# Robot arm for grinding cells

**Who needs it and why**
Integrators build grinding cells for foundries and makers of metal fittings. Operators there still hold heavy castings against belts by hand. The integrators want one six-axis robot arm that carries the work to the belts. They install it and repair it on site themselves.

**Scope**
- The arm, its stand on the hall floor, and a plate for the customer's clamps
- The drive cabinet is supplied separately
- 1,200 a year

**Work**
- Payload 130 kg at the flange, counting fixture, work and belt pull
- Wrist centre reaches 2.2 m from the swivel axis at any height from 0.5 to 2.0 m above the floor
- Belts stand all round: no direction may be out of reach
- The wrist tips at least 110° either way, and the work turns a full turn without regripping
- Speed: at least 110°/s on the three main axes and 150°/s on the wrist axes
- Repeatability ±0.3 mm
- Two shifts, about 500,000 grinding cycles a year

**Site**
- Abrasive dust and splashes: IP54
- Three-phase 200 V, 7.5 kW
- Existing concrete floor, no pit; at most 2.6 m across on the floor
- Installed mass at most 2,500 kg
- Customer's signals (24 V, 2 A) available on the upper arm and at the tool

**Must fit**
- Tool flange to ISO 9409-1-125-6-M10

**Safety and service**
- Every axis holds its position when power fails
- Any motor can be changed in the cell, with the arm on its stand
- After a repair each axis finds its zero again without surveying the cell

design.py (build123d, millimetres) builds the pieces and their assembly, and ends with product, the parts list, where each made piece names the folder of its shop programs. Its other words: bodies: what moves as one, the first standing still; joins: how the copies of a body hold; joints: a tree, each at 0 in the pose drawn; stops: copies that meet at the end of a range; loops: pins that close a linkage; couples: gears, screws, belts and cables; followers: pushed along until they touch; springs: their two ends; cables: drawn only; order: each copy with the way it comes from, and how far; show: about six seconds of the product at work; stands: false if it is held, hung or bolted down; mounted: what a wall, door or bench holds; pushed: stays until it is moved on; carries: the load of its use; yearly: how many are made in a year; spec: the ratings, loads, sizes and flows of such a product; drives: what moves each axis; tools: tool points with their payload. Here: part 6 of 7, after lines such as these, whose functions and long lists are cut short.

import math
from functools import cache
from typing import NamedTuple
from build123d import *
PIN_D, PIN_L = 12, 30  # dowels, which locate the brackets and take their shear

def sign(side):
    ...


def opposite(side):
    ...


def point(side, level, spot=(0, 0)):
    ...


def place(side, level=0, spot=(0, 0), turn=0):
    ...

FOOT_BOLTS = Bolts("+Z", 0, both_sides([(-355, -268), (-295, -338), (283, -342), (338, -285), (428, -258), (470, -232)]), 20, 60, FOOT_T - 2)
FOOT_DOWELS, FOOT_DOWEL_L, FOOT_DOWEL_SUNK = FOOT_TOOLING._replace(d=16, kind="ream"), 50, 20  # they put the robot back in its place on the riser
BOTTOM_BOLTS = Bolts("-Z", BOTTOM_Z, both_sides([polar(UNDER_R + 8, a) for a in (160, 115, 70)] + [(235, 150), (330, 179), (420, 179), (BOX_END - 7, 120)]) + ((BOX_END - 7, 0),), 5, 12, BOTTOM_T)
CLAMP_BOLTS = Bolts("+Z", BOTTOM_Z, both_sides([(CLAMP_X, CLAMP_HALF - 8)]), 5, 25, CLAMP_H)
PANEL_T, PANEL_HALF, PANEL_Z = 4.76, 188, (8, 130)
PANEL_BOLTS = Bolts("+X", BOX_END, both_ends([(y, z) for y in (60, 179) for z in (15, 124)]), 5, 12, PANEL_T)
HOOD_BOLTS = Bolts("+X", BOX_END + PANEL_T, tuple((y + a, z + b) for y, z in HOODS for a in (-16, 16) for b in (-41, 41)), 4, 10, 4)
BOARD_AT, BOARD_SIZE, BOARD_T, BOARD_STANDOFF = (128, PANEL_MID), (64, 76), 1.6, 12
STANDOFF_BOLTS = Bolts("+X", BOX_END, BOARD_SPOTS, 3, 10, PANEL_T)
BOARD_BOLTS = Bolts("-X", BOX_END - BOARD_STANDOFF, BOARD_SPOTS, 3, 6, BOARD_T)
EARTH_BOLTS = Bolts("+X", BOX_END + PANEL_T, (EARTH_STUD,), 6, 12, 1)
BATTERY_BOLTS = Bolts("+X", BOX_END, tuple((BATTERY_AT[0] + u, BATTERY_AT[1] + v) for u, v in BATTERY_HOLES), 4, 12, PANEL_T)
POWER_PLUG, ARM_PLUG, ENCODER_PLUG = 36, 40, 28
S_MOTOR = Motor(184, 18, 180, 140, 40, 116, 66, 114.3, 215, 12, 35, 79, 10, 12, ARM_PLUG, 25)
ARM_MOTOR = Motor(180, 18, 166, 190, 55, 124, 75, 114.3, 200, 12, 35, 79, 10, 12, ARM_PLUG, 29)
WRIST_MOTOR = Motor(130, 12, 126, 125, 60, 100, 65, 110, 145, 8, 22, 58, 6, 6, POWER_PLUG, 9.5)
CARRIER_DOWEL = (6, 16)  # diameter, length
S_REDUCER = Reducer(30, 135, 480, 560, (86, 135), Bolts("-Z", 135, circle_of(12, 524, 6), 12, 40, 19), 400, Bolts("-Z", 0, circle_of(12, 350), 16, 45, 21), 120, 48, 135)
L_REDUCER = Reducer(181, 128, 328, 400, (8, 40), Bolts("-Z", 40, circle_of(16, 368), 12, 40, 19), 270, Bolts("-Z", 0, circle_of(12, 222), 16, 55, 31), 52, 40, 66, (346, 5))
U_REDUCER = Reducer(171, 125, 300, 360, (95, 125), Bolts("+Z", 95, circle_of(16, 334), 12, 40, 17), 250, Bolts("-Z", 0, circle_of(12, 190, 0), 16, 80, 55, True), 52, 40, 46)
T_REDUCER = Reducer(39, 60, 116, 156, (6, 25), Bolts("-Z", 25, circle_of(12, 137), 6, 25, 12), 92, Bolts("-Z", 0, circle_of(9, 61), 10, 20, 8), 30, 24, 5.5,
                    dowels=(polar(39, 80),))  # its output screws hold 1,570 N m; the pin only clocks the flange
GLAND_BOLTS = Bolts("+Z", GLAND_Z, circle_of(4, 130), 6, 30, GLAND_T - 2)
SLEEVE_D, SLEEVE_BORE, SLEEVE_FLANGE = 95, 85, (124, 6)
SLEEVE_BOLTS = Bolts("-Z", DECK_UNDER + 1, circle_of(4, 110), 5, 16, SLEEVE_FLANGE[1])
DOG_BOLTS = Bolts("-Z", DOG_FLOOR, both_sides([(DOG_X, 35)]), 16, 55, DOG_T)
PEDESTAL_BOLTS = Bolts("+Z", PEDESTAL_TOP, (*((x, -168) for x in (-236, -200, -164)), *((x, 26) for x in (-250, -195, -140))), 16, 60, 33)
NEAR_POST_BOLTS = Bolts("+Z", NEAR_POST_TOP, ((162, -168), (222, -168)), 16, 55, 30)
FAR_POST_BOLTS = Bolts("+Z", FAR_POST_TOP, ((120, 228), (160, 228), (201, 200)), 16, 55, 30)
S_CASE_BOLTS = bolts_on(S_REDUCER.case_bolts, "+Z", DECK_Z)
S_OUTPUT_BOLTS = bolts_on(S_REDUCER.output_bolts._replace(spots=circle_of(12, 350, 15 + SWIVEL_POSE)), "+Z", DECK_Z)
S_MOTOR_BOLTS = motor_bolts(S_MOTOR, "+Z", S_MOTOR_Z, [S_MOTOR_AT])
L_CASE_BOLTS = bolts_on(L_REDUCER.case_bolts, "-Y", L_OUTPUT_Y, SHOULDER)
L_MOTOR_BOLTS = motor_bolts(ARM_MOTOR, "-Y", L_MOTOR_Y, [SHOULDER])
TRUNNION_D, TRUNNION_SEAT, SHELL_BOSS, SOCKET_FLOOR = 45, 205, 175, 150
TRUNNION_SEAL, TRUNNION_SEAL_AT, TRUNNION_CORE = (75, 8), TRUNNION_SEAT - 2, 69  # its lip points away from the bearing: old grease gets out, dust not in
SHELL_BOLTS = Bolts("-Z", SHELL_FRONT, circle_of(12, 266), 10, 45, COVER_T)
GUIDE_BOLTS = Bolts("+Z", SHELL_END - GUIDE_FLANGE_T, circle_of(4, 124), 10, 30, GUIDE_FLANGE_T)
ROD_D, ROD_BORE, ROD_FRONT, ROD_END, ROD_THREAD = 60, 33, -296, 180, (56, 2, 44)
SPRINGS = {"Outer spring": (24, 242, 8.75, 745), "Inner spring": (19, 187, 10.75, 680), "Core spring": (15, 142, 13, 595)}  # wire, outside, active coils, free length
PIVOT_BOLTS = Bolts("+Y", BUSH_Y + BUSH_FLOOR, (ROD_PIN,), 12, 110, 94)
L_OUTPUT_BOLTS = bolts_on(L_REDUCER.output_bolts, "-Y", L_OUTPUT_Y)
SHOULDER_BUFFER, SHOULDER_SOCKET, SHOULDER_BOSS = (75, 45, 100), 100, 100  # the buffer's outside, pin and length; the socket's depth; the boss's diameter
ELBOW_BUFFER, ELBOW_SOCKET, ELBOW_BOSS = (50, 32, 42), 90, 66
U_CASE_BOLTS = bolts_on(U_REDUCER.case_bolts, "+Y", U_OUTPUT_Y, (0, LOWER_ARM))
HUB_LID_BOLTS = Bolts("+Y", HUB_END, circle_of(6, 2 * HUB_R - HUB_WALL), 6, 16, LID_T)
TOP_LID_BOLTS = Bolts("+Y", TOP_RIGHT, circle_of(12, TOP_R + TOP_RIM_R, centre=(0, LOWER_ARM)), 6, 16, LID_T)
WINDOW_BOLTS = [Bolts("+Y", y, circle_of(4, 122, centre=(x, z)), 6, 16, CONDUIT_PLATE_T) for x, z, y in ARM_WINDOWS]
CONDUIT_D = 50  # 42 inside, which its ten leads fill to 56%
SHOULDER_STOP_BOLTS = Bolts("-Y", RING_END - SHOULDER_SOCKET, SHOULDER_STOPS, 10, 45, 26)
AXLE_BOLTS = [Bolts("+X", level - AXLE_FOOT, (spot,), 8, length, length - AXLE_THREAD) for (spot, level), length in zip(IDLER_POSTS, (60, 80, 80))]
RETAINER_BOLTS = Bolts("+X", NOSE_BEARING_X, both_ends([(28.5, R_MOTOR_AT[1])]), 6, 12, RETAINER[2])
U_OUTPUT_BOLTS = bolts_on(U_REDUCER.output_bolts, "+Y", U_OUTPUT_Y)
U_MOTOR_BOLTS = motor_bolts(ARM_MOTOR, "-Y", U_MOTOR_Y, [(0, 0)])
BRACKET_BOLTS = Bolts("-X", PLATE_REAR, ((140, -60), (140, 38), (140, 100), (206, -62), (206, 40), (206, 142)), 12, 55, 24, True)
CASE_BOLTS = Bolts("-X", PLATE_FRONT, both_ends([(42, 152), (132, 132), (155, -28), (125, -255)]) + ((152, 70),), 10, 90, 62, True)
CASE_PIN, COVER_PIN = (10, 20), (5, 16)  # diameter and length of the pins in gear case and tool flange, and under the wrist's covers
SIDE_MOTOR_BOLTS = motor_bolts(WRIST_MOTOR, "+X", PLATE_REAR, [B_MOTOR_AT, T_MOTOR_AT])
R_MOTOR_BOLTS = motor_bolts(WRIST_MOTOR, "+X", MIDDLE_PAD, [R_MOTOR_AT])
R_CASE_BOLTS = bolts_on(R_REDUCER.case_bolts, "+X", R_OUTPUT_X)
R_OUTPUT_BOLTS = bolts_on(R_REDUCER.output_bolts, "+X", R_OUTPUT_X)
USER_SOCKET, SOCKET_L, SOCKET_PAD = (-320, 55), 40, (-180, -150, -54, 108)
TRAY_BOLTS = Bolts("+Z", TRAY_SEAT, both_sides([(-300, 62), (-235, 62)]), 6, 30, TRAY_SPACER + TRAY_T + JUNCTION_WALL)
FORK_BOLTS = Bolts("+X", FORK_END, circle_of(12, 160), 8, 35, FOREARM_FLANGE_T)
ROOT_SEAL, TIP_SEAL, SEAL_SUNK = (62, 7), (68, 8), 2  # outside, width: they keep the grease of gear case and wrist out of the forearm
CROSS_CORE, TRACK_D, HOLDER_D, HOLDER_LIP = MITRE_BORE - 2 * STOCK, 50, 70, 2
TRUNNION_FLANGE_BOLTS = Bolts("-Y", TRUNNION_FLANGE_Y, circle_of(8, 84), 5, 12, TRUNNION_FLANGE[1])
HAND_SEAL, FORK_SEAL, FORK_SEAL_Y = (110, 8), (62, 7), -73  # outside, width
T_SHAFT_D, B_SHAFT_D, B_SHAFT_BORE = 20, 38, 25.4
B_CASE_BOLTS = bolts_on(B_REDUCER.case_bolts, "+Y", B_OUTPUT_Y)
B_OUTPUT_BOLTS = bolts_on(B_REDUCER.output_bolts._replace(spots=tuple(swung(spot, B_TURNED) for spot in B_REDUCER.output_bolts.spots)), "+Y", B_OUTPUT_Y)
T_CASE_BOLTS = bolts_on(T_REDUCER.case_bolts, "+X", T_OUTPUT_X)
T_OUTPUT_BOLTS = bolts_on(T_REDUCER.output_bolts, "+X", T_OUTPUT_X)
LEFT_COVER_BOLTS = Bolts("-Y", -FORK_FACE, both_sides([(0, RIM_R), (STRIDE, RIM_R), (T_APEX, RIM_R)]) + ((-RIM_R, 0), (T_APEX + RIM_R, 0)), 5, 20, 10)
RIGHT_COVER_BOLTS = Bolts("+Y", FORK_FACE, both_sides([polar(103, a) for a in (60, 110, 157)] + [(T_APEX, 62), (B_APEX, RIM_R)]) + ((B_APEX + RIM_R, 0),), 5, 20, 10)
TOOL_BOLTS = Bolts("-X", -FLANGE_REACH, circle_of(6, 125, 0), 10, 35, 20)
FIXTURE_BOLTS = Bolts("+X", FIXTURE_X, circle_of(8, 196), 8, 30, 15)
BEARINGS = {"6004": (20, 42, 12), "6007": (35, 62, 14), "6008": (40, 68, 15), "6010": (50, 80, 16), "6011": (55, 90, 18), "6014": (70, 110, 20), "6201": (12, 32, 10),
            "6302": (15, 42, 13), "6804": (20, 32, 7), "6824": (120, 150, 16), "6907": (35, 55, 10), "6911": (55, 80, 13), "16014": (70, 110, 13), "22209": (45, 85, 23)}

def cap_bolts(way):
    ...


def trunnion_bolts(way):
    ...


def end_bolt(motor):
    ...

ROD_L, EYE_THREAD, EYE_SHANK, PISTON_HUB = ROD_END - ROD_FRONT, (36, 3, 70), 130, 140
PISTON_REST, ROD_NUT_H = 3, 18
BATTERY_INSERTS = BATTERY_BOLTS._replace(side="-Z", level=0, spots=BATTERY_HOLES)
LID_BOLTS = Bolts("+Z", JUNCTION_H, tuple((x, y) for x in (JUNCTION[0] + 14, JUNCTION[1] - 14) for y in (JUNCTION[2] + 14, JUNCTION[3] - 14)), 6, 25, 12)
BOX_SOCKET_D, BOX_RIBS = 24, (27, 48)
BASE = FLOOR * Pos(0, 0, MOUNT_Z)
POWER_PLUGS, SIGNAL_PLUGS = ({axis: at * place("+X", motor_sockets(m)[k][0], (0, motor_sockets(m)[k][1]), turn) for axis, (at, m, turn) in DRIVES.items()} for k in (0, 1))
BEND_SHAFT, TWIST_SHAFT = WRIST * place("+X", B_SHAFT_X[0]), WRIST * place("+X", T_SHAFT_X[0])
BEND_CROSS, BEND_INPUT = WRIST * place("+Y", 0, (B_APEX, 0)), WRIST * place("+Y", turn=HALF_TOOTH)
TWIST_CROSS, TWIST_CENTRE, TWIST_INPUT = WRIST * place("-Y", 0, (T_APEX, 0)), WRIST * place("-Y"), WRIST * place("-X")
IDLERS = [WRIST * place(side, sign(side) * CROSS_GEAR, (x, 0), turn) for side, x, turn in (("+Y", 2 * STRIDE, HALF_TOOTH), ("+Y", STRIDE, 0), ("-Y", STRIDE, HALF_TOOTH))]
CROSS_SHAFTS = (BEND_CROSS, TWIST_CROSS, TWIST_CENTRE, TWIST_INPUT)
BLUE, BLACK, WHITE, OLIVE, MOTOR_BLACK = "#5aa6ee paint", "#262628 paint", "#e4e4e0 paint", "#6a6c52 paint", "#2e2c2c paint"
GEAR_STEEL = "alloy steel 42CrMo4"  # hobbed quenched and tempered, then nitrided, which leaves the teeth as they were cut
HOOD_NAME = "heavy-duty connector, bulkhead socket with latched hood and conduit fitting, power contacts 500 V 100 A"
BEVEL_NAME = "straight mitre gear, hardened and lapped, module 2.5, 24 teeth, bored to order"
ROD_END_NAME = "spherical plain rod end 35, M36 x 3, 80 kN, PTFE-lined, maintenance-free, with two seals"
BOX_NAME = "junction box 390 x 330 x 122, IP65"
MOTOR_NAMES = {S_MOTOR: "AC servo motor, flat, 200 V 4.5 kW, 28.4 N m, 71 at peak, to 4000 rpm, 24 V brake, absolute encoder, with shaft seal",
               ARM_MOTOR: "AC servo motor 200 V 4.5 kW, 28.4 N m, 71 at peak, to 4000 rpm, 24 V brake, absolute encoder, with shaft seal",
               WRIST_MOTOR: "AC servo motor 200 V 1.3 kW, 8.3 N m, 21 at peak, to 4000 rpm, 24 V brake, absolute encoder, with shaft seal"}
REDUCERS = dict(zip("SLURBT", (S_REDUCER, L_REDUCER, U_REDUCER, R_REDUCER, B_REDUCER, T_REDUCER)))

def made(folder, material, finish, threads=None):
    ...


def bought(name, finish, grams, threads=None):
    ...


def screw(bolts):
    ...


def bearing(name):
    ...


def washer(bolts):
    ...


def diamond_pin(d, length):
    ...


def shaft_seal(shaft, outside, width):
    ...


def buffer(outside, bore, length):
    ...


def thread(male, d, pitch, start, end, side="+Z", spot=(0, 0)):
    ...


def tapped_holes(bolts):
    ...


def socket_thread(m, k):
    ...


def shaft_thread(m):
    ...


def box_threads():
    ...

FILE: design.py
def motor_part(m, share, finish, threads=None):
    return bought(MOTOR_NAMES[m], finish, 1000 * share * m.kg, threads)


def reducer_part(axis, share, finish, threads=None):
    r = REDUCERS[axis]
    return bought(f"cycloidal reducer, {r.flange_d} mm, {r.ratio}:1, with main bearings", finish, 1000 * share * r.kg, threads)


def each(name, last, first=1):
    return [f"{name}-{k}" for k in range(first, last + 1)]


PIECES = {
    "Floor plate": made("floor_plate", "mild steel S235", "#4a4a4c paint"),
    "Anchor": bought("floor anchor M20 with washer and nut", "zinc steel", 420),
    "Riser front": made("riser_front", "mild steel S235", BLACK),
    "Riser side": made("riser_side", "mild steel S235", BLACK),
    "Riser back": made("riser_back", "mild steel S235", BLACK),
    "Riser top": made("riser_top", "mild steel S235", BLACK),
    "Base": made("base", "cast iron", BLUE),
    "Foot screw": screw(FOOT_BOLTS),
    "Foot dowel": {"bought": f"ISO2338 {FOOT_DOWELS.d}x{FOOT_DOWEL_L}"},
    "Foot diamond pin": diamond_pin(FOOT_DOWELS.d, FOOT_DOWEL_L),
    "Bottom plate": made("bottom_plate", "steel DC01", BLACK),
    "Bottom screw": screw(BOTTOM_BOLTS),
    "Harness clamp": bought("split strain relief bar 200 x 20 x 22, with rubber inserts for 14 leads", "black plastic", 90),
    "Harness clamp screw": screw(CLAMP_BOLTS),
    "Cable sleeve": made("cable_sleeve", "steel C45", "blackened steel"),
    "Cable liner": made("cable_liner", "acetal (POM)", "white plastic"),
    "Sleeve screw": screw(SLEEVE_BOLTS),
    "Stop bar": made("stop_bar", "steel C45", "#8a8072 paint"),
    "Stop pivot": bought("shoulder screw ISO 7379 20 x 20, M16", "zinc steel", 170, thread(True, 16, 2, 0, -22)),
    "Connector plate": made("connector_plate", "mild steel S235", "#a08a62 paint"),
    "Connector plate screw": screw(PANEL_BOLTS),
    "Hood socket": bought(HOOD_NAME, "aluminium", 150),
    "Hood": bought(HOOD_NAME, "aluminium", 420),
    "Hood screw": screw(HOOD_BOLTS),
    "Inlet gland": bought("brass cable gland M20 x 1.5", "brass", 45, thread(True, 20, 1.5, PANEL_T, -5)),
    "Gland nut": bought("hex lock nut M20 x 1.5", "brass", 6, thread(False, 20, 1.5, 0, 3)),
    "Earth screw": screw(EARTH_BOLTS),
    "Earth lug": bought("ring terminal M6, 6 mm2", "brass", 3),
    "Earth nut": {"bought": "ISO4032 M6"},
    "Battery board": made("battery_board", "FR4", "green"),
    "Standoff": bought("hexagon standoff M3 x 12", "brass", 2, thread(False, 3, 0.5, 0, BOARD_STANDOFF)),
    "Standoff screw": screw(STANDOFF_BOLTS),
    "Board screw": screw(BOARD_BOLTS),
    "Battery pack": bought("lithium thionyl chloride pack 3.6 V 8 Ah, primary, fused, with brass inserts, lead and plug", "dark grey plastic", 110, tapped_holes(BATTERY_INSERTS)),
    "Battery screw": screw(BATTERY_BOLTS),
    "S reducer case": reducer_part("S", 0.38, BLUE),
    "S reducer carrier": reducer_part("S", 0.34, "ground steel", tapped_holes(S_REDUCER.output_bolts)),
    "S reducer disc": reducer_part("S", 0.07, "ground steel"),
    "S reducer crank": reducer_part("S", 0.014, "ground steel"),
    "S main bearing": reducer_part("S", 0.033, "ground steel"),
    "S reducer seal": reducer_part("S", 0.002, "black rubber") | {"material": "rubber NBR"},
    "S input gear": reducer_part("S", 0.03, "ground steel"),
    "S case screw": screw(S_CASE_BOLTS),
    "S output screw": screw(S_OUTPUT_BOLTS),
    "Turntable": made("turntable", "ductile iron", BLUE),
    "Centre gear": made("centre_gear", GEAR_STEEL, "ground steel"),
    "Swivel pinion": made("swivel_pinion", GEAR_STEEL, "ground steel"),
    "Swivel pinion screw": screw(end_bolt(S_MOTOR)),
    "Circlip": bought("external circlip DIN 471 55 x 2", "blackened steel", 11) | {"material": "spring steel", "flexible": True},
    "Sleeve seal": shaft_seal(SLEEVE_D, 120, 12),
    "Stop dog": made("stop_dog", "alloy steel 42CrMo4", "blackened steel"),
    "Dog screw": screw(DOG_BOLTS),
    "Crown gland": bought("split cable entry 150 mm, with a conduit fitting and four lip seals, IP54", "black plastic", 380),
    "Gland screw": screw(GLAND_BOLTS),
    "Swivel motor frame": motor_part(S_MOTOR, 0.25, MOTOR_BLACK, socket_thread(S_MOTOR, 0)),
    "Swivel motor stator": motor_part(S_MOTOR, 0.38, "copper"),
    "Swivel motor rotor": motor_part(S_MOTOR, 0.2, "ground steel", shaft_thread(S_MOTOR)),
    "Swivel motor brake": motor_part(S_MOTOR, 0.11, "blackened steel"),
    "Swivel motor encoder": motor_part(S_MOTOR, 0.04, "black plastic", socket_thread(S_MOTOR, 1)),
    "Swivel motor bearing": motor_part(S_MOTOR, 0.01, "ground steel"),
    "Swivel motor seal": motor_part(S_MOTOR, 0.0005, "black rubber") | {"material": "rubber NBR"},
    "S motor screw": screw(S_MOTOR_BOLTS),
    "Shoulder bracket": made("shoulder_bracket", "ductile iron", BLUE),
    "Trunnion bracket": made("trunnion_bracket", "ductile iron", BLUE),
    "Pedestal screw": screw(PEDESTAL_BOLTS),
    "Near post screw": screw(NEAR_POST_BOLTS),
    "Far post screw": screw(FAR_POST_BOLTS),
    "Shoulder stop pin": made("shoulder_stop_pin", "alloy steel 42CrMo4", "blackened steel"),
    "Shoulder buffer": buffer(*SHOULDER_BUFFER),
    "L reducer case": reducer_part("L", 0.38, BLUE),
    "L reducer carrier": reducer_part("L", 0.34, "ground steel", tapped_holes(L_REDUCER.output_bolts)),
    "L reducer disc": reducer_part("L", 0.07, "ground steel"),
    "L reducer crank": reducer_part("L", 0.014, "ground steel"),
    "L main bearing": reducer_part("L", 0.033, "ground steel"),
    "L reducer seal": reducer_part("L", 0.002, "black rubber") | {"material": "rubber NBR"},
    "L input gear": reducer_part("L", 0.03, "ground steel"),
    "L case screw": screw(L_CASE_BOLTS),
    "L output screw": screw(L_OUTPUT_BOLTS),
    "Arm motor frame": motor_part(ARM_MOTOR, 0.25, MOTOR_BLACK, socket_thread(ARM_MOTOR, 0)),
    "Arm motor stator": motor_part(ARM_MOTOR, 0.38, "copper"),
    "Arm motor rotor": motor_part(ARM_MOTOR, 0.2, "ground steel", shaft_thread(ARM_MOTOR)),
    "Arm motor brake": motor_part(ARM_MOTOR, 0.11, "blackened steel"),
    "Arm motor encoder": motor_part(ARM_MOTOR, 0.04, "black plastic", socket_thread(ARM_MOTOR, 1)),
    "Arm motor bearing": motor_part(ARM_MOTOR, 0.01, "ground steel"),
    "Arm motor seal": motor_part(ARM_MOTOR, 0.0005, "black rubber") | {"material": "rubber NBR"},
    "L motor screw": screw(L_MOTOR_BOLTS),
    "U motor screw": screw(U_MOTOR_BOLTS),
    "Lower arm": made("lower_arm", "ductile iron", BLUE),
    "Elbow stop pin": made("elbow_stop_pin", "alloy steel 42CrMo4", "blackened steel"),
    "Elbow buffer": buffer(*ELBOW_BUFFER),
    "Stop pin screw": screw(SHOULDER_STOP_BOLTS),
    "Hub lid": made("hub_lid", "steel DC01", BLUE),
    "Hub lid screw": screw(HUB_LID_BOLTS),
    "Elbow lid": made("elbow_lid", "steel DC01", BLUE),
    "Elbow lid screw": screw(TOP_LID_BOLTS),
    "Conduit plate": made("conduit_plate", "mild steel S235", BLUE),
    "Conduit plate screw": screw(WINDOW_BOLTS[0]),
    "Conduit clip": bought(f"P-clip {CONDUIT_D} mm, band 20 wide, M6", "zinc steel", 60),
    "Clip screw": {"bought": "ISO4762 M6x8"},
    "Balancer shell": made("balancer_shell", "ductile iron", BLUE),
    "Balancer cover": made("balancer_cover", "steel C45", BLUE),
    "Balancer cover screw": screw(SHELL_BOLTS),
    "Rod bush": bought("wrapped composite bush 60 x 65 x 20", "bronze", 75),
    "Rod wiper": bought("rod wiper 60 x 68 x 8, metal-cased", "black rubber", 14) | {"material": "rubber NBR"},
    "Guide flange": made("guide_flange", "steel C45", BLUE),
    "Guide tube": made("guide_tube", "hardened shaft steel", "ground steel"),
    "Guide screw": screw(GUIDE_BOLTS),
    "Pull rod": made("pull_rod", "alloy steel 42CrMo4", "chrome", thread(True, *ROD_THREAD[:2], ROD_L, ROD_L - ROD_THREAD[2]) + thread(False, *EYE_THREAD[:2], 0, EYE_THREAD[2])),
    "Piston": made("piston", "steel C45", "blackened steel", thread(False, *ROD_THREAD[:2], 0, ROD_END - PISTON_HUB)),
    "Guide bush": bought("wrapped composite bush 1 1/4 x 1 inch", "bronze", 35),
    "Outer spring": made("outer_spring", "spring steel", "blackened steel"),
    "Inner spring": made("inner_spring", "spring steel", "blackened steel"),
    "Core spring": made("core_spring", "spring steel", "blackened steel"),
    "Rod end": bought(ROD_END_NAME, "zinc steel", 1250, thread(True, *EYE_THREAD[:2], EYE_SHANK, EYE_SHANK - 86)),
    "Rod nut": bought("thin nut ISO 8675 M36 x 3", "zinc steel", 220, thread(False, *EYE_THREAD[:2], 0, ROD_NUT_H)),
    "Rod end ball": bought(ROD_END_NAME, "ground steel", 150),
    "Pivot pin": made("pivot_pin", "alloy steel 42CrMo4", "ground steel"),
    "Pivot bush": made("pivot_bush", "alloy steel 42CrMo4", "ground steel"),
    "Pivot screw": screw(PIVOT_BOLTS),
    "Pin set screw": {"bought": "ISO4026 M10x20"},
    "Trunnion seal": shaft_seal(TRUNNION_D, *TRUNNION_SEAL),
    "Trunnion pin": made("trunnion_pin", "alloy steel 42CrMo4", "ground steel"),
    "Trunnion screw": screw(trunnion_bolts(1)),
    "Trunnion cap": made("trunnion_cap", "steel C45", BLUE),
    "Cap screw": screw(cap_bolts(1)),
    "U reducer case": reducer_part("U", 0.38, BLUE),
    "U reducer carrier": reducer_part("U", 0.34, "ground steel", tapped_holes(U_REDUCER.output_bolts)),
    "U reducer disc": reducer_part("U", 0.07, "ground steel"),
    "U reducer crank": reducer_part("U", 0.014, "ground steel"),
    "U main bearing": reducer_part("U", 0.033, "ground steel"),
    "U reducer seal": reducer_part("U", 0.002, "black rubber") | {"material": "rubber NBR"},
    "U input gear": reducer_part("U", 0.03, "ground steel"),
    "U case screw": screw(U_CASE_BOLTS),
    "U output screw": screw(U_OUTPUT_BOLTS),
    "U output washer": washer(U_OUTPUT_BOLTS),
    "Elbow bracket": made("elbow_bracket", "aluminium A356", BLUE),
    "Motor plate": made("motor_plate", "aluminium A356", BLUE),
    "Gear case": made("gear_case", "aluminium A356", BLUE),
    "Bracket screw": screw(BRACKET_BOLTS),
    "Bracket washer": washer(BRACKET_BOLTS),
    "Gear case screw": screw(CASE_BOLTS),
    "Gear case washer": washer(CASE_BOLTS),
    "Dowel": {"bought": f"ISO2338 {CASE_PIN[0]}x{CASE_PIN[1]}"},
    "Diamond pin": diamond_pin(*CASE_PIN),
    "Wrist motor frame": motor_part(WRIST_MOTOR, 0.25, MOTOR_BLACK, socket_thread(WRIST_MOTOR, 0)),
    "Wrist motor stator": motor_part(WRIST_MOTOR, 0.38, "copper"),
    "Wrist motor rotor": motor_part(WRIST_MOTOR, 0.2, "ground steel", shaft_thread(WRIST_MOTOR)),
    "Wrist motor brake": motor_part(WRIST_MOTOR, 0.11, "blackened steel"),
    "Wrist motor encoder": motor_part(WRIST_MOTOR, 0.04, "black plastic", socket_thread(WRIST_MOTOR, 1)),
    "Wrist motor bearing": motor_part(WRIST_MOTOR, 0.01, "ground steel"),
    "Wrist motor seal": motor_part(WRIST_MOTOR, 0.0005, "black rubber") | {"material": "rubber NBR"},
    "Side motor screw": screw(SIDE_MOTOR_BOLTS),
    "R motor screw": screw(R_MOTOR_BOLTS),
    "Roll pinion": made("roll_pinion", GEAR_STEEL, "ground steel"),
    "Bend pinion": made("bend_pinion", GEAR_STEEL, "ground steel"),
    "Twist pinion": made("twist_pinion", GEAR_STEEL, "ground steel"),
    "Pinion screw": screw(end_bolt(WRIST_MOTOR)),
    "Roll idler": made("roll_idler", GEAR_STEEL, "ground steel"),
    "Side idler": made("side_idler", GEAR_STEEL, "ground steel"),
    "Roll axle": made("roll_axle", "alloy steel 42CrMo4", "ground steel"),
    "Idler shim": bought("support ring DIN 988 20 x 28 x 2", "steel", 5),
    "Roll axle screw": screw(AXLE_BOLTS[0]),
    "Idler axle": made("idler_axle", "alloy steel 42CrMo4", "ground steel"),
    "Idler sleeve": bought("spacer sleeve 20.2 x 24 x 19", "steel", 20),
    "Axle screw": screw(AXLE_BOLTS[1]),
    "Retainer washer": bought("large washer ISO 7093 6.4 x 18 x 1.6", "zinc steel", 3),
    "Retainer screw": screw(RETAINER_BOLTS),
    "Roll wheel": made("roll_wheel", GEAR_STEEL, "ground steel"),
    "Bend wheel": made("bend_wheel", GEAR_STEEL, "ground steel"),
    "Twist wheel": made("twist_wheel", GEAR_STEEL, "ground steel"),
    "R reducer case": reducer_part("R", 0.38, BLUE),
    "R reducer carrier": reducer_part("R", 0.34, "ground steel"),
    "R reducer disc": reducer_part("R", 0.07, "ground steel"),
    "R reducer crank": reducer_part("R", 0.014, "ground steel"),
    "R main bearing": reducer_part("R", 0.033, "ground steel"),
    "R reducer seal": reducer_part("R", 0.002, "black rubber") | {"material": "rubber NBR"},
    "R input gear": reducer_part("R", 0.03, "ground steel"),
    "R case screw": screw(R_CASE_BOLTS),
    "R output screw": screw(R_OUTPUT_BOLTS),
    "Forearm": made("forearm", "aluminium A356", BLUE),
    "Root seal": shaft_seal(B_SHAFT_D, *ROOT_SEAL),
    "Tip seal": shaft_seal(TRACK_D, *TIP_SEAL),
    "Wrist fork": made("wrist_fork", "aluminium A356", BLUE),
    "Fork screw": screw(FORK_BOLTS),
    "Bend shaft": made("bend_shaft", "alloy steel 42CrMo4", "ground steel"),
    "Twist shaft": made("twist_shaft", "alloy steel 42CrMo4", "ground steel"),
    "Twist spacer": made("twist_spacer", "mild steel S235", "steel"),
    "Bearing holder": made("bearing_holder", "aluminium 6061-T6", "aluminium"),
    "Long key": bought("parallel key DIN 6885 A 6 x 6 x 22", "steel", 6),
    "Twist key": bought("parallel key DIN 6885 A 6 x 6 x 36", "steel", 10),
    "Hollow mitre gear": bought(BEVEL_NAME, "blackened steel", 520),
    "Hollow gear shim": bought("shim ring DIN 988 50 x 62 x 1", "steel", 8),
    "Mitre gear": bought(BEVEL_NAME, "blackened steel", 250),
    "Gear shim": bought("shim ring DIN 988 20 x 28 x 0.5", "steel", 1),
    "Cross shaft": made("cross_shaft", "alloy steel 42CrMo4", "ground steel"),
    "Twist input shaft": made("twist_input_shaft", "alloy steel 42CrMo4", "ground steel"),
    "Short key": bought("parallel key DIN 6885 A 6 x 6 x 14", "steel", 4),
    "Fork seal": shaft_seal(TRACK_D, *FORK_SEAL),
    "Hand seal": shaft_seal(BEARINGS["16014"][0], *HAND_SEAL),
    "Bend trunnion": made("bend_trunnion", "alloy steel 42CrMo4", "ground steel"),
    "Bend trunnion screw": screw(TRUNNION_FLANGE_BOLTS),
    "Thrust sleeve": made("thrust_sleeve", "aluminium 6061-T6", "aluminium"),
    "Cheek gear": made("cheek_gear", GEAR_STEEL, "ground steel"),
    "Idler": made("idler", GEAR_STEEL, "ground steel"),
    "Idler pin": {"bought": "ISO2338 12x30"},
    "Left wrist cover": made("left_wrist_cover", "aluminium A356", BLUE),
    "Right wrist cover": made("right_wrist_cover", "aluminium A356", BLUE),
    "Left cover screw": screw(LEFT_COVER_BOLTS),
    "Right cover screw": screw(RIGHT_COVER_BOLTS),
    "Cover dowel": {"bought": f"ISO2338 {COVER_PIN[0]}x{COVER_PIN[1]}"},
    "Cover diamond pin": diamond_pin(*COVER_PIN),
    "B reducer case": reducer_part("B", 0.38, BLUE),
    "B reducer carrier": reducer_part("B", 0.34, "ground steel"),
    "B reducer disc": reducer_part("B", 0.07, "ground steel"),
    "B reducer crank": reducer_part("B", 0.014, "ground steel"),
    "B main bearing": reducer_part("B", 0.033, "ground steel"),
    "B reducer seal": reducer_part("B", 0.002, "black rubber") | {"material": "rubber NBR"},
    "B input gear": reducer_part("B", 0.03, "ground steel"),
    "B case screw": screw(B_CASE_BOLTS),
    "B output screw": screw(B_OUTPUT_BOLTS),
    "Hand": made("hand", "ductile iron", BLUE),
    "T reducer case": reducer_part("T", 0.38, BLUE),
    "T reducer carrier": reducer_part("T", 0.34, "ground steel", tapped_holes(T_REDUCER.output_bolts)),
    "T reducer disc": reducer_part("T", 0.07, "ground steel"),
    "T reducer crank": reducer_part("T", 0.014, "ground steel"),
    "T main bearing": reducer_part("T", 0.033, "ground steel"),
    "T reducer seal": reducer_part("T", 0.002, "black rubber") | {"material": "rubber NBR"},
    "T input gear": reducer_part("T", 0.03, "ground steel"),
    "T case screw": screw(T_CASE_BOLTS),
    "T output screw": screw(T_OUTPUT_BOLTS),
    "Flange diamond pin": diamond_pin(*CARRIER_DOWEL),
    "Tool flange": made("tool_flange", "steel C45", "steel"),
    "Adapter": made("adapter", "aluminium 6061-T6", "aluminium"),
    "Tool screw": screw(TOOL_BOLTS),
    "Fixture plate": made("fixture_plate", "aluminium 6061-T6", "#18181a paint"),
    "Fixture screw": screw(FIXTURE_BOLTS),
    "Bearing 6824 outer": bearing("6824"),
    "Bearing 6824 inner": bearing("6824"),
    "Bearing 6011 outer": bearing("6011"),
    "Bearing 6011 inner": bearing("6011"),
    "Bearing 22209 outer": bearing("22209"),
    "Bearing 22209 inner": bearing("22209"),
    "Bearing 6007 outer": bearing("6007"),
    "Bearing 6007 inner": bearing("6007"),
    "Bearing 6907 outer": bearing("6907"),
    "Bearing 6907 inner": bearing("6907"),
    "Bearing 6911 outer": bearing("6911"),
    "Bearing 6911 inner": bearing("6911"),
    "Bearing 6014 outer": bearing("6014"),
    "Bearing 6014 inner": bearing("6014"),
    "Bearing 6804 outer": bearing("6804"),
    "Bearing 6804 inner": bearing("6804"),
    "Bearing 6004 outer": bearing("6004"),
    "Bearing 6004 inner": bearing("6004"),
    "Bearing 6010 outer": bearing("6010"),
    "Bearing 6010 inner": bearing("6010"),
    "Bearing 6008 outer": bearing("6008"),
    "Bearing 6008 inner": bearing("6008"),
    "Bearing 16014 outer": bearing("16014"),
    "Bearing 16014 inner": bearing("16014"),
    "Bearing 6302 outer": bearing("6302"),
    "Bearing 6302 inner": bearing("6302"),
    "Bearing 6201 outer": bearing("6201"),
    "Bearing 6201 inner": bearing("6201"),
    "Grease nipple": bought("grease nipple M10, DIN 71412 A", "zinc steel", 8, thread(True, 10, 1.5, 0, -6)),
    "Grease plug": {"bought": "ISO4026 M10x10"},
    "Bracket dowel": {"bought": f"ISO2338 {PIN_D}x{PIN_L}"},
    "Bracket diamond pin": diamond_pin(PIN_D, PIN_L),
    "Arm power plug": bought("keyed angle plug, size 24, 4 power contacts 500 V 90 A and 2 for the brake", OLIVE, 210, thread(True, ARM_PLUG - 8, 1.5, 0, -8)),
    "Power plug": bought("keyed angle plug, size 22, 6 poles, 500 V 46 A", OLIVE, 160, thread(True, POWER_PLUG - 8, 1.5, 0, -8)),
    "Signal plug": bought("keyed angle plug, size 18, 10 poles, 250 V 5 A", OLIVE, 90, thread(True, ENCODER_PLUG - 8, 1.5, 0, -8)),
    "User socket": bought("user socket, size 22, on a stud", OLIVE, 120, thread(True, 10, 1.5, 0, -12) + thread(False, POWER_PLUG - 8, 1.5, SOCKET_L, SOCKET_L - 10)),
    "Tie mount": bought("self-adhesive cable tie mount 25 x 25", "white plastic", 2),
    "Tray spacer": bought("spacer sleeve 6.6 x 14 x 10", "aluminium", 3),
    "Box tray": made("box_tray", "aluminium 5052-H32", "#b8bcc0 paint"),
    "Junction box": bought(BOX_NAME, WHITE, 2600, box_threads()),
    "Junction lid": bought(BOX_NAME + ", lid", WHITE, 1300),
    "Tray screw": screw(TRAY_BOLTS),
    "Lid screw": screw(LID_BOLTS),
    "Box socket": bought("panel socket M24, 7 poles", "brass", 40, thread(True, BOX_SOCKET_D, 1.5, 0, -10)),

    "Socket cap": bought("push-on dust cap for panel socket M24", "black rubber", 12),
}

BODIES = {
    "base": [*each("Floor plate", 2), *each("Anchor", 16), "Riser front-1", *each("Riser side", 2), "Riser back-1", "Riser top-1", "Base-1", *each("Foot screw", 12),
        "Foot dowel-1", "Foot diamond pin-1", "Bottom plate-1", *each("Bottom screw", 15), "Harness clamp-1", *each("Harness clamp screw", 2), "Cable liner-1",
        "Cable sleeve-1", *each("Sleeve screw", 4), "Stop pivot-1", "Connector plate-1", *each("Connector plate screw", 8), *each("Hood socket", 3), *each("Hood", 3),
        *each("Hood screw", 12), "Inlet gland-1", "Gland nut-1", "Earth screw-1", "Earth lug-1", "Earth nut-1", "Battery board-1", *each("Standoff", 4),
        *each("Standoff screw", 4), *each("Board screw", 4), "Battery pack-1", *each("Battery screw", 2), "S reducer carrier-1", *each("S reducer disc", 2),
        *each("S reducer crank", 3), *each("S main bearing", 2), *each("S output screw", 12)],
    "stop bar": ["Stop bar-1"],
    "head": ["S reducer case-1", "S reducer seal-1", *each("S case screw", 12), "Turntable-1", "Sleeve seal-1", "Stop dog-1", *each("Dog screw", 2),
        "Crown gland-1", *each("Gland screw", 4), *each("Shoulder stop pin", 2), *each("Shoulder buffer", 2), *each("Stop pin screw", 2), *each("Trunnion seal", 2),
        "Swivel motor frame-1", "Swivel motor stator-1", "Swivel motor brake-1", "Swivel motor encoder-1", *each("Swivel motor bearing", 2), "Swivel motor seal-1", *each("S motor screw", 4),
        "Shoulder bracket-1", "Trunnion bracket-1", *each("Pedestal screw", 6), *each("Near post screw", 2), *each("Far post screw", 3), "L reducer case-1",
        "L reducer seal-1", *each("L case screw", 16), "Arm motor frame-1", "Arm motor stator-1", "Arm motor brake-1", "Arm motor encoder-1",
        *each("Arm motor bearing", 2), "Arm motor seal-1", *each("L motor screw", 4), *each("Trunnion cap", 2), *each("Cap screw", 8), "Bearing 6824 outer-1", "Bearing 6011 outer-1",
        *each("Bearing 22209 outer", 2), *each("Grease nipple", 4), *each("Grease plug", 2), "Grease plug-7",
        *each("Bracket dowel", 2), *each("Bracket diamond pin", 2), *each("Arm power plug", 2), *each("Signal plug", 2)],
    "centre gear": ["S input gear-1", "Centre gear-1", "Bearing 6824 inner-1"],
    "S rotor": ["Swivel pinion-1", "Swivel pinion screw-1", "Circlip-1", "Swivel motor rotor-1", "Bearing 6011 inner-1"],
    "lower arm": ["L reducer carrier-1", *each("L reducer disc", 2), *each("L reducer crank", 3), *each("L main bearing", 2), *each("L output screw", 12), "Lower arm-1",
        "Elbow stop pin-1", "Elbow buffer-1", "Hub lid-1", *each("Hub lid screw", 6), "Elbow lid-1", *each("Elbow lid screw", 12), *each("Conduit plate", 2),
        *each("Conduit plate screw", 8), *each("Conduit clip", 2), *each("Clip screw", 2), "Rod end ball-1", "Pivot pin-1", "Pivot bush-1", "Pivot screw-1",
        *each("Pin set screw", 2), "Stop pin screw-3", "U reducer case-1", "U reducer seal-1", *each("U case screw", 16), "Grease nipple-7", "Grease plug-3"],
    "L rotor": ["L input gear-1", "Arm motor rotor-1"],
    "elbow": ["Arm motor frame-2", "Arm motor stator-2", "Arm motor brake-2", "Arm motor encoder-2", *each("Arm motor bearing", 4, 3), "Arm motor seal-2", *each("U motor screw", 4),
        "U reducer carrier-1", *each("U reducer disc", 2), *each("U reducer crank", 3), *each("U main bearing", 2), *each("U output screw", 12), *each("U output washer", 12),
        "Elbow bracket-1", "Motor plate-1", "Gear case-1", *each("Bracket screw", 6), *each("Bracket washer", 6), *each("Gear case screw", 9), *each("Gear case washer", 9),
        "Dowel-1", "Diamond pin-1", *each("Wrist motor frame", 3), *each("Wrist motor stator", 3), *each("Wrist motor brake", 3), *each("Wrist motor encoder", 3),
        *each("Wrist motor bearing", 6), *each("Wrist motor seal", 3), *each("Side motor screw", 8), *each("R motor screw", 4), "R reducer case-1", "R reducer seal-1", *each("R case screw", 12),
        "Roll axle-1", "Idler shim-1", "Roll axle screw-1", *each("Idler axle", 2), *each("Idler sleeve", 2), *each("Axle screw", 2), *each("Bearing 6004 inner", 6),
        "Bearing 6004 outer-7", *each("Retainer washer", 2), *each("Retainer screw", 2), *each("Tie mount", 2),
        "Bearing 6007 outer-1", "Bearing 6014 outer-1", "Grease nipple-5", "Grease plug-4", "Grease plug-8", "Bracket dowel-3", "Bracket diamond pin-3", "Conduit clip-3", "Clip screw-3",
        "Arm power plug-3", *each("Power plug", 4), "Power plug-6", *each("Signal plug", 8, 3),
        "User socket-1", *each("Tray spacer", 4), "Box tray-1", "Junction box-1", "Junction lid-1", *each("Tray screw", 4),
        *each("Lid screw", 4), *each("Box socket", 4), "Socket cap-1"],
    "U rotor": ["Arm motor rotor-2", "U input gear-1"],
    "balancer": ["Balancer shell-1", "Balancer cover-1", *each("Balancer cover screw", 12), "Rod bush-1", "Rod wiper-1", "Guide flange-1", "Guide tube-1", *each("Guide screw", 4),
        "Outer spring-1", "Inner spring-1", "Core spring-1", *each("Trunnion pin", 2), *each("Trunnion screw", 2), *each("Bearing 22209 inner", 2)],
    "balancer rod": ["Pull rod-1", "Piston-1", *each("Guide bush", 2), "Rod end-1", "Rod nut-1"],
    "flange": ["Diamond pin-2", "Flange diamond pin-1", "T reducer carrier-1", *each("T reducer disc", 2), *each("T reducer crank", 3), *each("T main bearing", 2), *each("T output screw", 9),
        "Tool flange-1", "Adapter-1", *each("Tool screw", 6), "Fixture plate-1", *each("Fixture screw", 8), "Power plug-5", "User socket-2"],
    "R rotor": ["Wrist motor rotor-1", "Roll pinion-1", "Pinion screw-1", "Bearing 6004 inner-7"],
    "B rotor": ["Wrist motor rotor-2", "Bend pinion-1", "Pinion screw-2"],
    "T rotor": ["Wrist motor rotor-3", "Twist pinion-1", "Pinion screw-3"],
    "R idler": ["Roll idler-1", *each("Bearing 6004 outer", 2)],
    "B idler": ["Side idler-1", *each("Bearing 6004 outer", 4, 3)],
    "T idler": ["Side idler-2", *each("Bearing 6004 outer", 6, 5)],
    "roll wheel": ["Roll wheel-1", "R input gear-1", "Bearing 6911 outer-1", "Bearing 6014 inner-1"],
    "bend shaft": ["Bend wheel-1", "Bend shaft-1", "Long key-1", "Long key-2", "Hollow mitre gear-1", "Hollow gear shim-1", "Bearing 6907 outer-1", "Bearing 6911 inner-1",
        "Bearing 6804 outer-1", "Bearing 6010 inner-1"],
    "twist shaft": ["Twist wheel-1", "Twist shaft-1", "Twist spacer-1", "Twist key-1", "Short key-8", "Mitre gear-5", "Gear shim-5", "Bearing 6007 inner-1", "Bearing 6907 inner-1",
        "Bearing 6804 inner-1", "Bearing 6004 inner-8"],
    "forearm": ["R reducer carrier-1", *each("R reducer disc", 2), *each("R reducer crank", 3), *each("R main bearing", 2), *each("R output screw", 6), "Forearm-1",
        "Root seal-1", "Tip seal-1", "Fork seal-1", "Wrist fork-1", *each("Fork screw", 12), *each("Idler pin", 3), "Left wrist cover-1", "Right wrist cover-1",
        *each("Left cover screw", 8), *each("Right cover screw", 11), *each("Cover dowel", 2), *each("Cover diamond pin", 2), "B reducer case-1", "B reducer seal-1", *each("B case screw", 16),
        "Bearing holder-1", "Bearing 6004 outer-8", "Bearing 6010 outer-1", *each("Bearing 6008 outer", 2), *each("Bearing 6302 outer", 4), *each("Bearing 6201 inner", 3),
        "Bend trunnion-1", *each("Bend trunnion screw", 8), "Bearing 16014 inner-1", "Grease nipple-6", "Grease plug-5"],
    "bend cross shaft": ["Mitre gear-1", "Gear shim-1", "Cross shaft-1", *each("Short key", 2), "Cheek gear-1", "Bearing 6008 inner-1", "Bearing 6302 inner-1"],
    "twist cross shaft": ["Mitre gear-2", "Gear shim-2", "Cross shaft-2", *each("Short key", 4, 3), "Cheek gear-2", "Bearing 6008 inner-2", "Bearing 6302 inner-2"],
    "twist centre shaft": ["Mitre gear-3", "Gear shim-3", "Cross shaft-3", *each("Short key", 6, 5), "Cheek gear-3", "Bearing 6008 inner-3", "Bearing 6302 inner-3"],
    "twist input": ["Mitre gear-4", "Gear shim-4", "Twist input shaft-1", "Short key-7", "Twist key-2", "T input gear-1", *each("Bearing 6008 inner", 5, 4)],
    "bend input": ["Cheek gear-4", "B input gear-1", "Bearing 6302 inner-4"],
    "bend idler 1": ["Idler-1", "Bearing 6201 outer-1"],
    "bend idler 2": ["Idler-2", "Bearing 6201 outer-2"],
    "twist idler": ["Idler-3", "Bearing 6201 outer-3"],
    "hand": ["B reducer carrier-1", *each("B reducer disc", 2), *each("B reducer crank", 3), *each("B main bearing", 2), *each("B output screw", 6), "Hand-1", "Hand seal-1",
        "Bearing 16014 outer-1", "Thrust sleeve-1", "T reducer case-1", "T reducer seal-1", *each("T case screw", 12), *each("Bearing 6008 outer", 5, 3), "Grease nipple-8", "Grease plug-6"],
}


def put(copies, way="+Z", travel=80):
    """One step of assembly; the way is a side, or a frame whose z the copies come from."""
    along = point(way, sign(way)) if isinstance(way, str) else Plane(way).z_dir
    return {"put": [copies] if isinstance(copies, str) else copies, "from": list(along), "travel": travel}


def singly(copies, way, travel):
    return [put(copy, way, travel) for copy in copies]


def group(name, *steps):
    return {"group": name, "steps": list(steps)}


def turned_over(frame):
    return frame * Rot(180, 0, 0)


def sideways(frame):
    return frame * Rot(0, 90, 0)


def rings(name, k=1):
    return [f"Bearing {name} outer-{k}", f"Bearing {name} inner-{k}"]


def reducer_body(axis):
    return [f"{axis} reducer case-1", f"{axis} reducer carrier-1", *each(f"{axis} reducer disc", 2), *each(f"{axis} reducer crank", 3),
            *each(f"{axis} main bearing", 2), f"{axis} reducer seal-1"]


def reducer_unit(axis):
    return [*reducer_body(axis), f"{axis} input gear-1"]


def motor_unit(kind, k=1):
    return [*(f"{kind} motor {part}-{k}" for part in ("frame", "stator", "rotor", "brake", "encoder", "seal")), *each(f"{kind} motor bearing", 2 * k, 2 * k - 1)]


def plug_steps(axis):
    k = "SLURBT".index(axis) + 1
    return [put(f"Arm power plug-{k}" if k < 4 else f"Power plug-{k - 3}", POWER_PLUGS[axis], 15), put(f"Signal plug-{k}", SIGNAL_PLUGS[axis], 15)]


MITRE_SHAFTS = [*((f"Cross shaft-{k}", *each("Short key", 2 * k, 2 * k - 1)) for k in (1, 2, 3)), ("Twist input shaft-1", "Short key-7", "Twist key-2")]  # each with its keys


def cross_shaft_steps(k):
    frame, (shaft, *keys) = CROSS_SHAFTS[k - 1], MITRE_SHAFTS[k - 1]
    nose = turned_over(frame)
    return [put(shaft), put(rings("6008", k), nose), put(f"Gear shim-{k}", nose, 30), put(keys, sideways(frame), 10), put(f"Mitre gear-{k}", nose, 30)]


def cheek_steps(k, frame):
    return [put(f"Cheek gear-{k}", frame, 40), put(rings("6302", k), frame, 20)]


AXLE_SETS = [("Roll idler-1", "Roll axle-1", "Idler shim-1", "Roll axle screw-1"), *((f"Side idler-{k}", f"Idler axle-{k}", f"Idler sleeve-{k}", f"Axle screw-{k}") for k in (1, 2))]


def axle_steps(k):
    idler, axle, spacer, bolt = AXLE_SETS[k - 1]
    return [group(f"axle {k}", put(axle), put(rings("6004", 2 * k), "-X", 90), put(idler, "-X", 90), put(rings("6004", 2 * k - 1), "-X", 70), put(spacer, "-X", 50)),
            put(f"@axle {k}", "+X", 130), put(bolt, "+X", 110)]


def wrist_drive_steps(k, pinion):
    return [group(f"wrist drive {k}", put(motor_unit("Wrist", k)), put(pinion, "-X", 60), put(f"Pinion screw-{k}", "-X", 130)), put(f"@wrist drive {k}", "+X", (180, 100, 100)[k - 1])]


def idler_steps(k):
    return [put(f"Idler pin-{k}", turned_over(IDLERS[k - 1]), 25), group(f"idler {k}", put(f"Idler-{k}"), put(rings("6201", k), IDLERS[k - 1], 15)),
            put(f"@idler {k}", turned_over(IDLERS[k - 1]), 25)]


def trunnion_steps(k, side):
    return [group(f"trunnion {k}", put(f"Trunnion pin-{k}"), put(rings("22209", k), opposite(side))), put(f"Trunnion seal-{k}", side, 60), put(f"@trunnion {k}", side, 100),
            put(f"Trunnion screw-{k}", side, 110), put(f"Trunnion cap-{k}", side, 30), put(each("Cap screw", 4 * k, 4 * k - 3), side, 30), put(f"Grease nipple-{k + 2}", side, 15)]


OUTSIDE, INSIDE = BASE * place("+X"), BASE * place("-X")
ORDER = [
    put("Floor plate-1"), put("Floor plate-2"), put(each("Anchor", 16), "+Z", 30),
    put("Riser front-1"), put("Riser side-1", "+Z", 350), put("Riser side-2", "+Z", 350), put("Riser back-1", OUTSIDE), put("Riser top-1"), put(["Foot dowel-1", "Foot diamond pin-1"], "+Z", 30),
    group("connector plate",
          put("Connector plate-1"), put("Inlet gland-1", OUTSIDE, 20), put("Gland nut-1", INSIDE, 20), put("Earth lug-1", OUTSIDE, 20), put("Earth screw-1", OUTSIDE, 20),
          put("Earth nut-1", INSIDE, 20), put("Battery pack-1", INSIDE, 20), put(each("Battery screw", 2), OUTSIDE, 20),
          put(each("Standoff", 4), INSIDE, 20), put(each("Standoff screw", 4), OUTSIDE, 20), put("Battery board-1", INSIDE, 20), put(each("Board screw", 4), INSIDE, 20),
          put(each("Hood socket", 3), OUTSIDE, 30), put(each("Hood screw", 12), OUTSIDE, 40), put(each("Hood", 3), OUTSIDE, 30)),
    group("base",
          put("Base-1"), put("Cable sleeve-1", "-Z", 280), put(each("Sleeve screw", 4), "-Z", 60),
          put("@connector plate", OUTSIDE, 90), put(each("Connector plate screw", 8), OUTSIDE, 20), put("Stop bar-1"), put("Stop pivot-1")),
    group("bottom", put("Bottom plate-1"), put("Harness clamp-1", "+Z", 20), put(each("Harness clamp screw", 2), "+Z", 30)),
    group("swivel gearing", put(reducer_unit("S")), put("Centre gear-1", "+Z", 60)),
    group("swivel drive", put(motor_unit("Swivel")), group("swivel pinion", put("Swivel pinion-1"), put(rings("6011"), "+Z", 220), put("Circlip-1", "+Z", 180)),
          put("@swivel pinion", "-Z"), put("Swivel pinion screw-1", "-Z", 200), *plug_steps("S")),
    group("swivel",
          put("Turntable-1"), put(each("Bracket dowel", 2) + each("Bracket diamond pin", 2), "+Z", 30), put("Grease plug-1", "+Z", 15), put("Shoulder bracket-1"), put("Grease plug-2", "-X", 20), put("Grease plug-7", "-Y", 20),
          put(each("Pedestal screw", 6), "+Z", 70), put(each("Near post screw", 2), "+Z", 70),
          put("Trunnion bracket-1"), put(each("Far post screw", 3), "+Z", 70), put("Grease nipple-1", "+Z", 15), put("Grease nipple-2", "+Z", 15), put("Stop dog-1", "-Z", 20), put(each("Dog screw", 2), "-Z", 60),
          put("Sleeve seal-1", "-Z", 90), put(rings("6824"), "-Z"), put("@swivel gearing", "-Z"), put(each("S case screw", 12), "-Z"),
          put("@base", "-Z", 220), put(each("S output screw", 12), "-Z", 100), put("@bottom", "-Z", 50), put(each("Bottom screw", 15), "-Z", 20),
          put("Cable liner-1", "+Z", 260), put("Crown gland-1", "+Z", 20), put(each("Gland screw", 4), "+Z", 40), put("@swivel drive", "+Z", 260), put(each("S motor screw", 4), "+Z", 220)),
    put("@swivel"), *singly(each("Foot screw", 12), "+Z", 80),
    put(reducer_unit("L"), "+Y", 160), put(each("L case screw", 16), "+Y", 60),
    *(step for k in (1, 2) for step in (put(f"Shoulder buffer-{k}", "+Y", 20), put(f"Shoulder stop pin-{k}", "+Y", 210), put(f"Stop pin screw-{k}", "-Y", 55))),
    group("lower arm",
          put("Lower arm-1"), put("Elbow buffer-1", "-Y", 20), put("Elbow stop pin-1", "-Y", 140), put("Stop pin screw-3", "+Y", 60),
          put(each("Conduit plate", 2), "+Y", 20), put(each("Conduit plate screw", 8), "+Y", 25),
          put(each("Conduit clip", 2), "+Y", 20), put(each("Clip screw", 2), "+Y", 20), put("Grease nipple-7", "+Z", 15), put("Grease plug-3", "-X", 15),
          put(reducer_unit("U"), "+Y", 150), put(each("U case screw", 16), "+Y", 60), put("Elbow lid-1", "+Y", 20), put(each("Elbow lid screw", 12), "+Y", 25)),
    put("@lower arm", "+Y", 100), put(each("L output screw", 12), "+Y", 330),
    put(motor_unit("Arm", 1), "-Y", 120), put(each("L motor screw", 4), "-Y", 280), *plug_steps("L"),
    group("guide", put("Guide flange-1"), put("Guide tube-1", "-X")),
    group("rod", put("Pull rod-1"), put("Guide bush-1", "+X", 100), put("Guide bush-2", "+X", 40), put("Piston-1", "+X", 50)),
    group("front cover", put("Balancer cover-1"), put("Rod bush-1", "+X", 40), put("Rod wiper-1", "-X", 30)),
    group("rod end", put(["Rod end-1", "Rod end ball-1"]), put("Rod nut-1", "+X", 90)),
    # A press closes the front cover against 14 kN. The rod nut is tightened last, with the arm leaning.
    group("balancer",
          put("Balancer shell-1"), put("@guide", "+X", 480), put(each("Guide screw", 4), "+X", 40), put("@rod", "-X", 540),
          *(put(f"{name}-1", "-X", 560) for name in SPRINGS), put("@front cover", "-X"), put(each("Balancer cover screw", 12), "-X", 60),
          put("@rod end", "-X", 100)),
    put("Pivot bush-1", "+Y", 300), put("Pin set screw-2", "+Z", 40), put("@balancer", "+X", 700), *trunnion_steps(1, "-Y"), *trunnion_steps(2, "+Y"),
    put("Pivot pin-1", "+Y", 300), put("Pivot screw-1", "+Y", 300), put("Pin set screw-1", "+Z", 40), put("Hub lid-1", "+Y", 20), put(each("Hub lid screw", 6), "+Y", 25),
    group("hollow gear", put("Hollow mitre gear-1"), put(rings("6804"), "+X", 45), put("Hollow gear shim-1", "+X", 50), put(rings("6010"), "+X", 50)),
    group("bearing holder", put("Bearing holder-1"), put(rings("6004", 8), "+X", 20)),
    group("bend shaft", put("Bend shaft-1"), put("Long key-1", sideways(BEND_SHAFT), 10)),
    group("long shafts",
          put("Twist shaft-1"), put("@hollow gear", "-X", 160), put("Twist spacer-1", "-X", 120), put("@bearing holder", "-X", 45), put("Gear shim-5", "-X", 30),
          put("Short key-8", sideways(TWIST_SHAFT), 10), put("Mitre gear-5", "-X", 30), put("@bend shaft", "+X", 720)),
    group("bend cross shaft", *cross_shaft_steps(1), *cheek_steps(1, BEND_CROSS)),
    group("bend input", put("B input gear-1"), *cheek_steps(4, BEND_INPUT)),
    group("twist cross shaft", *cross_shaft_steps(2), *cheek_steps(2, TWIST_CROSS)),
    group("twist centre shaft", *cross_shaft_steps(3)),
    group("twist input", *cross_shaft_steps(4), put(rings("6008", 5), "-X", 50)),
    group("tool flange", put("Tool flange-1"), put("Flange diamond pin-1", "+X", 20)),
    group("hand",
          put("Hand-1"), put("@twist input", "-X", 180), put("Thrust sleeve-1", "-X", 90), put(reducer_unit("T"), "-X", 90), put(each("T case screw", 12), "-X", 45),
          put("@tool flange", "-X", 20), put(each("T output screw", 9), "-X", 40), put(rings("16014"), "-Y", 30), put("Hand seal-1", "-Y", 20),
          put("Grease nipple-8", "+Z", 15), put("Grease plug-6", "-Z", 15)),
    group("right cover", put("Right wrist cover-1"), *idler_steps(1), *idler_steps(2)),
    group("left cover", put("Left wrist cover-1"), *idler_steps(3)),
    group("wrist",
          put("Wrist fork-1"), put("@long shafts", "+X", 150), put("@hand", "-X", 200), put(reducer_body("B"), "+Y", 90), put(each("B case screw", 16), "+Y", 60),
          put(each("B output screw", 6), "+Y", 100), put("@bend input", "+Y", 90), put("@bend cross shaft", "+Y", 110), put("@twist cross shaft", "-Y", 110),
          put("@twist centre shaft", "-Y", 110), put("Bend trunnion-1", "-Y", 80), put(each("Bend trunnion screw", 8), "-Y", 50), put("Fork seal-1", "-Y", 60), *cheek_steps(3, TWIST_CENTRE),
          put(["Cover dowel-1", "Cover diamond pin-1"], "-Y", 15), put(["Cover dowel-2", "Cover diamond pin-2"], "+Y", 15),
          put("@right cover", "+Y", 40), put(each("Right cover screw", 11), "+Y", 30), put("@left cover", "-Y", 40), put(each("Left cover screw", 8), "-Y", 30),
          put("Grease nipple-6", "-Y", 20), put("Grease plug-5", "+Y", 15)),
    group("gear case", put("Gear case-1"), put(rings("6014"), "+X", 120), put(rings("6004", 7), "+X", 90), put(each("Retainer washer", 2), "+X", 70), put(each("Retainer screw", 2), "+X", 80),
          put("Grease nipple-5", "+Y", 20), put("User socket-1", "-Y", 20), put("Power plug-4", "-Y", 15), put("Grease plug-4", "-Z", 20), put("Grease plug-8", "+Y", 20),
          put(["Dowel-1", "Diamond pin-1"], "+X", 15)),
    group("roll wheel", put("Roll wheel-1"), put(rings("6911"), "+X", 20)),
    group("bend wheel", put("Bend wheel-1"), put(rings("6907"), "+X", 20)),
    group("twist wheel", put("Twist wheel-1"), put(rings("6007"), "+X", 25)),
    group("motor plate",
          put("Motor plate-1"), put(["Bracket dowel-3", "Bracket diamond pin-3"], "+X", 20), put("Elbow bracket-1", "+X", 20), put(each("Bracket washer", 6), "-X", 25), put(each("Bracket screw", 6), "-X", 65),
          put("Conduit clip-3", "+Z", 20), put("Clip screw-3", "+Z", 20), put(each("Tie mount", 2), "+X", 10)),
    group("upper arm",
          put("Forearm-1"), put("Root seal-1", "+X", 20), put("Tip seal-1", "-X", 20), put(reducer_unit("R"), "+X", 20), put(each("R output screw", 6), "+X", 110),
          put("@wrist", "-X", 700), *singly(each("Fork screw", 12), "+X", 40),
          put("Long key-2", sideways(BEND_SHAFT), 10), put("Twist key-1", sideways(TWIST_SHAFT), 10), put("@gear case", "+X", 240),
          *({"put": [copy], "path": [[-60, 0, 0], [-60, *spot]]} for copy, spot in zip(each("R case screw", 12), R_CASE_BOLTS.spots)),
          put("@roll wheel", "+X", 140), *axle_steps(1), put("@bend wheel", "+X", 100), *axle_steps(2), put("@twist wheel", "+X", 70), *axle_steps(3),
          put("@motor plate", "+X", 90), *singly(each("Gear case washer", 9), "-X", 70), *singly(each("Gear case screw", 9), "-X", 160),
          *wrist_drive_steps(1, "Roll pinion-1"), put(each("R motor screw", 4), "+X", 200), *wrist_drive_steps(2, "Bend pinion-1"), *wrist_drive_steps(3, "Twist pinion-1"),
          put(each("Side motor screw", 8), "+X", 200), *plug_steps("R"), *plug_steps("B"), *plug_steps("T")),
    put("@upper arm", "-Y", 120), put(each("U output washer", 12), "-Y", 70), put(each("U output screw", 12), "-Y", 140),
    put(motor_unit("Arm", 2), "-Y", 120), put(each("U motor screw", 4), "-Y", 280), *plug_steps("U"),
    put(each("Tray spacer", 4), "+Z", 20), put("Box tray-1"), put("Junction box-1"), put(each("Tray screw", 4), "+Z", 130), put(each("Box socket", 4), "+X", 20),
    put("Socket cap-1", "+X", 20), put("Signal plug-7", "-Y", 15), put("Power plug-6", "-X", 15), put("Signal plug-8", "-X", 15), put("Junction lid-1"), put(each("Lid screw", 4)),
    put("Diamond pin-2", "-X", 20), put("Adapter-1", "-X", 20), put(each("Tool screw", 6), "-X", 130), put("Fixture plate-1", "-X", 30), *singly(each("Fixture screw", 8), "+X", 35),
    put("User socket-2", "+X", 20), put("Power plug-5", "+X", 15),
]


def joined(kind, first, *others):
    return [[first, other, kind] for other in others]


def seated(name, k, housing, shaft, inner="press"):
    return [[f"Bearing {name} outer-{k}", housing, "press"], [f"Bearing {name} inner-{k}", shaft, inner]]


WALLS = ("Riser front-1", "Riser side-1", "Riser side-2", "Riser back-1")
CHEEK_SHAFTS = (*each("Cross shaft", 3), "B input gear-1")
# Screws are of class 12.9 and set in thread locker, as are piston and grease plugs; the cheek idlers' pins are set in retaining compound,
# and so are the bend wheel and the twist wheel, which each slide into the bearing in the wheel before them.
# All joint faces round a grease room, and the plates and the gland of the cable room, are closed with liquid gasket. None of these is drawn or listed
# Bearings, dowels and keys are drawn at their nominal sizes; where their seats are too, they grip by their standard tolerances
JOINS = [
    *joined("weld", "Riser top-1", *WALLS), *joined("weld", "Floor plate-1", "Floor plate-2", "Riser front-1", "Riser side-1", "Riser back-1"),
    *joined("weld", "Floor plate-2", "Riser front-1", "Riser side-2"), *joined("weld", "Riser front-1", *WALLS[1:3]), *joined("weld", "Riser back-1", *WALLS[1:3]),
    *joined("press", "Turntable-1", "Sleeve seal-1"), *joined("press", "Cable sleeve-1", "Cable liner-1"), *joined("press", "Centre gear-1", "S input gear-1"),
    *joined("press", "Guide flange-1", "Guide tube-1"), *joined("press", "Balancer cover-1", "Rod bush-1"), *joined("press", "Pull rod-1", *each("Guide bush", 2)),
    *joined("press", "Gear case-1", "Dowel-1"), *joined("press", "Wrist fork-1", *each("Cover dowel", 2)),
    *joined("press", "Right wrist cover-1", *each("Idler pin", 2)), *joined("press", "Left wrist cover-1", "Idler pin-3"), *joined("press", "Box socket-2", "Socket cap-1"),
    *joined("press", "Riser top-1", "Foot dowel-1"), *joined("glue", "Motor plate-1", *each("Tie mount", 2)),
    *joined("press", "Shoulder bracket-1", "Trunnion seal-1"), *joined("press", "Trunnion bracket-1", "Trunnion seal-2"),
    *joined("press", "Balancer cover-1", "Rod wiper-1"), *joined("press", "Forearm-1", "Root seal-1", "Tip seal-1"), *joined("press", "Hand-1", "Hand seal-1"),
    *joined("press", "Bend trunnion-1", "Fork seal-1"), *joined("press", "Wrist fork-1", "Bearing holder-1"), *joined("snap", "Swivel pinion-1", "Circlip-1"),
    *joined("press", "Bend shaft-1", "Hollow mitre gear-1", "Long key-1", "Long key-2"), *joined("press", "Twist shaft-1", "Mitre gear-5", "Twist key-1", "Short key-8"),
    *(join for k, (shaft, *keys) in enumerate(MITRE_SHAFTS, 1) for join in joined("press", shaft, f"Mitre gear-{k}", *keys)),
    *(join for k, shaft in enumerate(CHEEK_SHAFTS, 1) for join in joined("press", shaft, f"Cheek gear-{k}")),
    *seated("6824", 1, "Turntable-1", "S input gear-1"), *joined("press", "Swivel pinion-1", "Bearing 6011 inner-1"),
    *seated("22209", 1, "Shoulder bracket-1", "Trunnion pin-1"), *seated("22209", 2, "Trunnion bracket-1", "Trunnion pin-2"),
    *joined("press", "Twist wheel-1", "Bearing 6007 inner-1"), *seated("6907", 1, "Bend wheel-1", "Twist wheel-1", "glue"), *seated("6911", 1, "Roll wheel-1", "Bend wheel-1", "glue"),
    *seated("6014", 1, "Gear case-1", "Roll wheel-1"), *seated("6804", 1, "Hollow mitre gear-1", "Twist shaft-1"), *seated("6010", 1, "Wrist fork-1", "Hollow mitre gear-1"),
    *(join for k, (idler, axle, *_) in enumerate(AXLE_SETS, 1) for n in (2 * k - 1, 2 * k) for join in seated("6004", n, idler, axle)),
    *joined("press", "Gear case-1", "Bearing 6004 outer-7"), *joined("press", "Hand-1", "Bearing 16014 outer-1"), *seated("6004", 8, "Bearing holder-1", "Twist shaft-1"),
    *(join for k in range(1, 6) for join in seated("6008", k, "Wrist fork-1" if k < 3 else "Hand-1", MITRE_SHAFTS[min(k, 4) - 1][0])),
    *joined("press", "Turntable-1", *each("Bracket dowel", 2)), *joined("press", "Motor plate-1", "Bracket dowel-3"),
    *(join for k, (cover, shaft) in enumerate(zip(("Right", "Left", "Left", "Right"), CHEEK_SHAFTS), 1) for join in seated("6302", k, f"{cover} wrist cover-1", shaft)),
    *(join for k in range(1, 4) for join in seated("6201", k, f"Idler-{k}", f"Idler pin-{k}")),
    # Each diamond pin is slid in with retaining compound and turned to its line before that sets, so that it can't turn later.
    *joined("glue", "Riser top-1", "Foot diamond pin-1"), *joined("glue", "Turntable-1", *each("Bracket diamond pin", 2)), *joined("glue", "Motor plate-1", "Bracket diamond pin-3"),
    *joined("glue", "Gear case-1", "Diamond pin-1"), *joined("glue", "Wrist fork-1", *each("Cover diamond pin", 2)), *joined("glue", "Tool flange-1", "Diamond pin-2", "Flange diamond pin-1"),
]


def hinge(name, on, moves, at, way, travel=None):
    return {"name": name, "type": "hinge", "on": on, "moves": moves, "at": list(at.position), "axis": list(point(way, sign(way)))} | ({"range": travel} if travel else {})
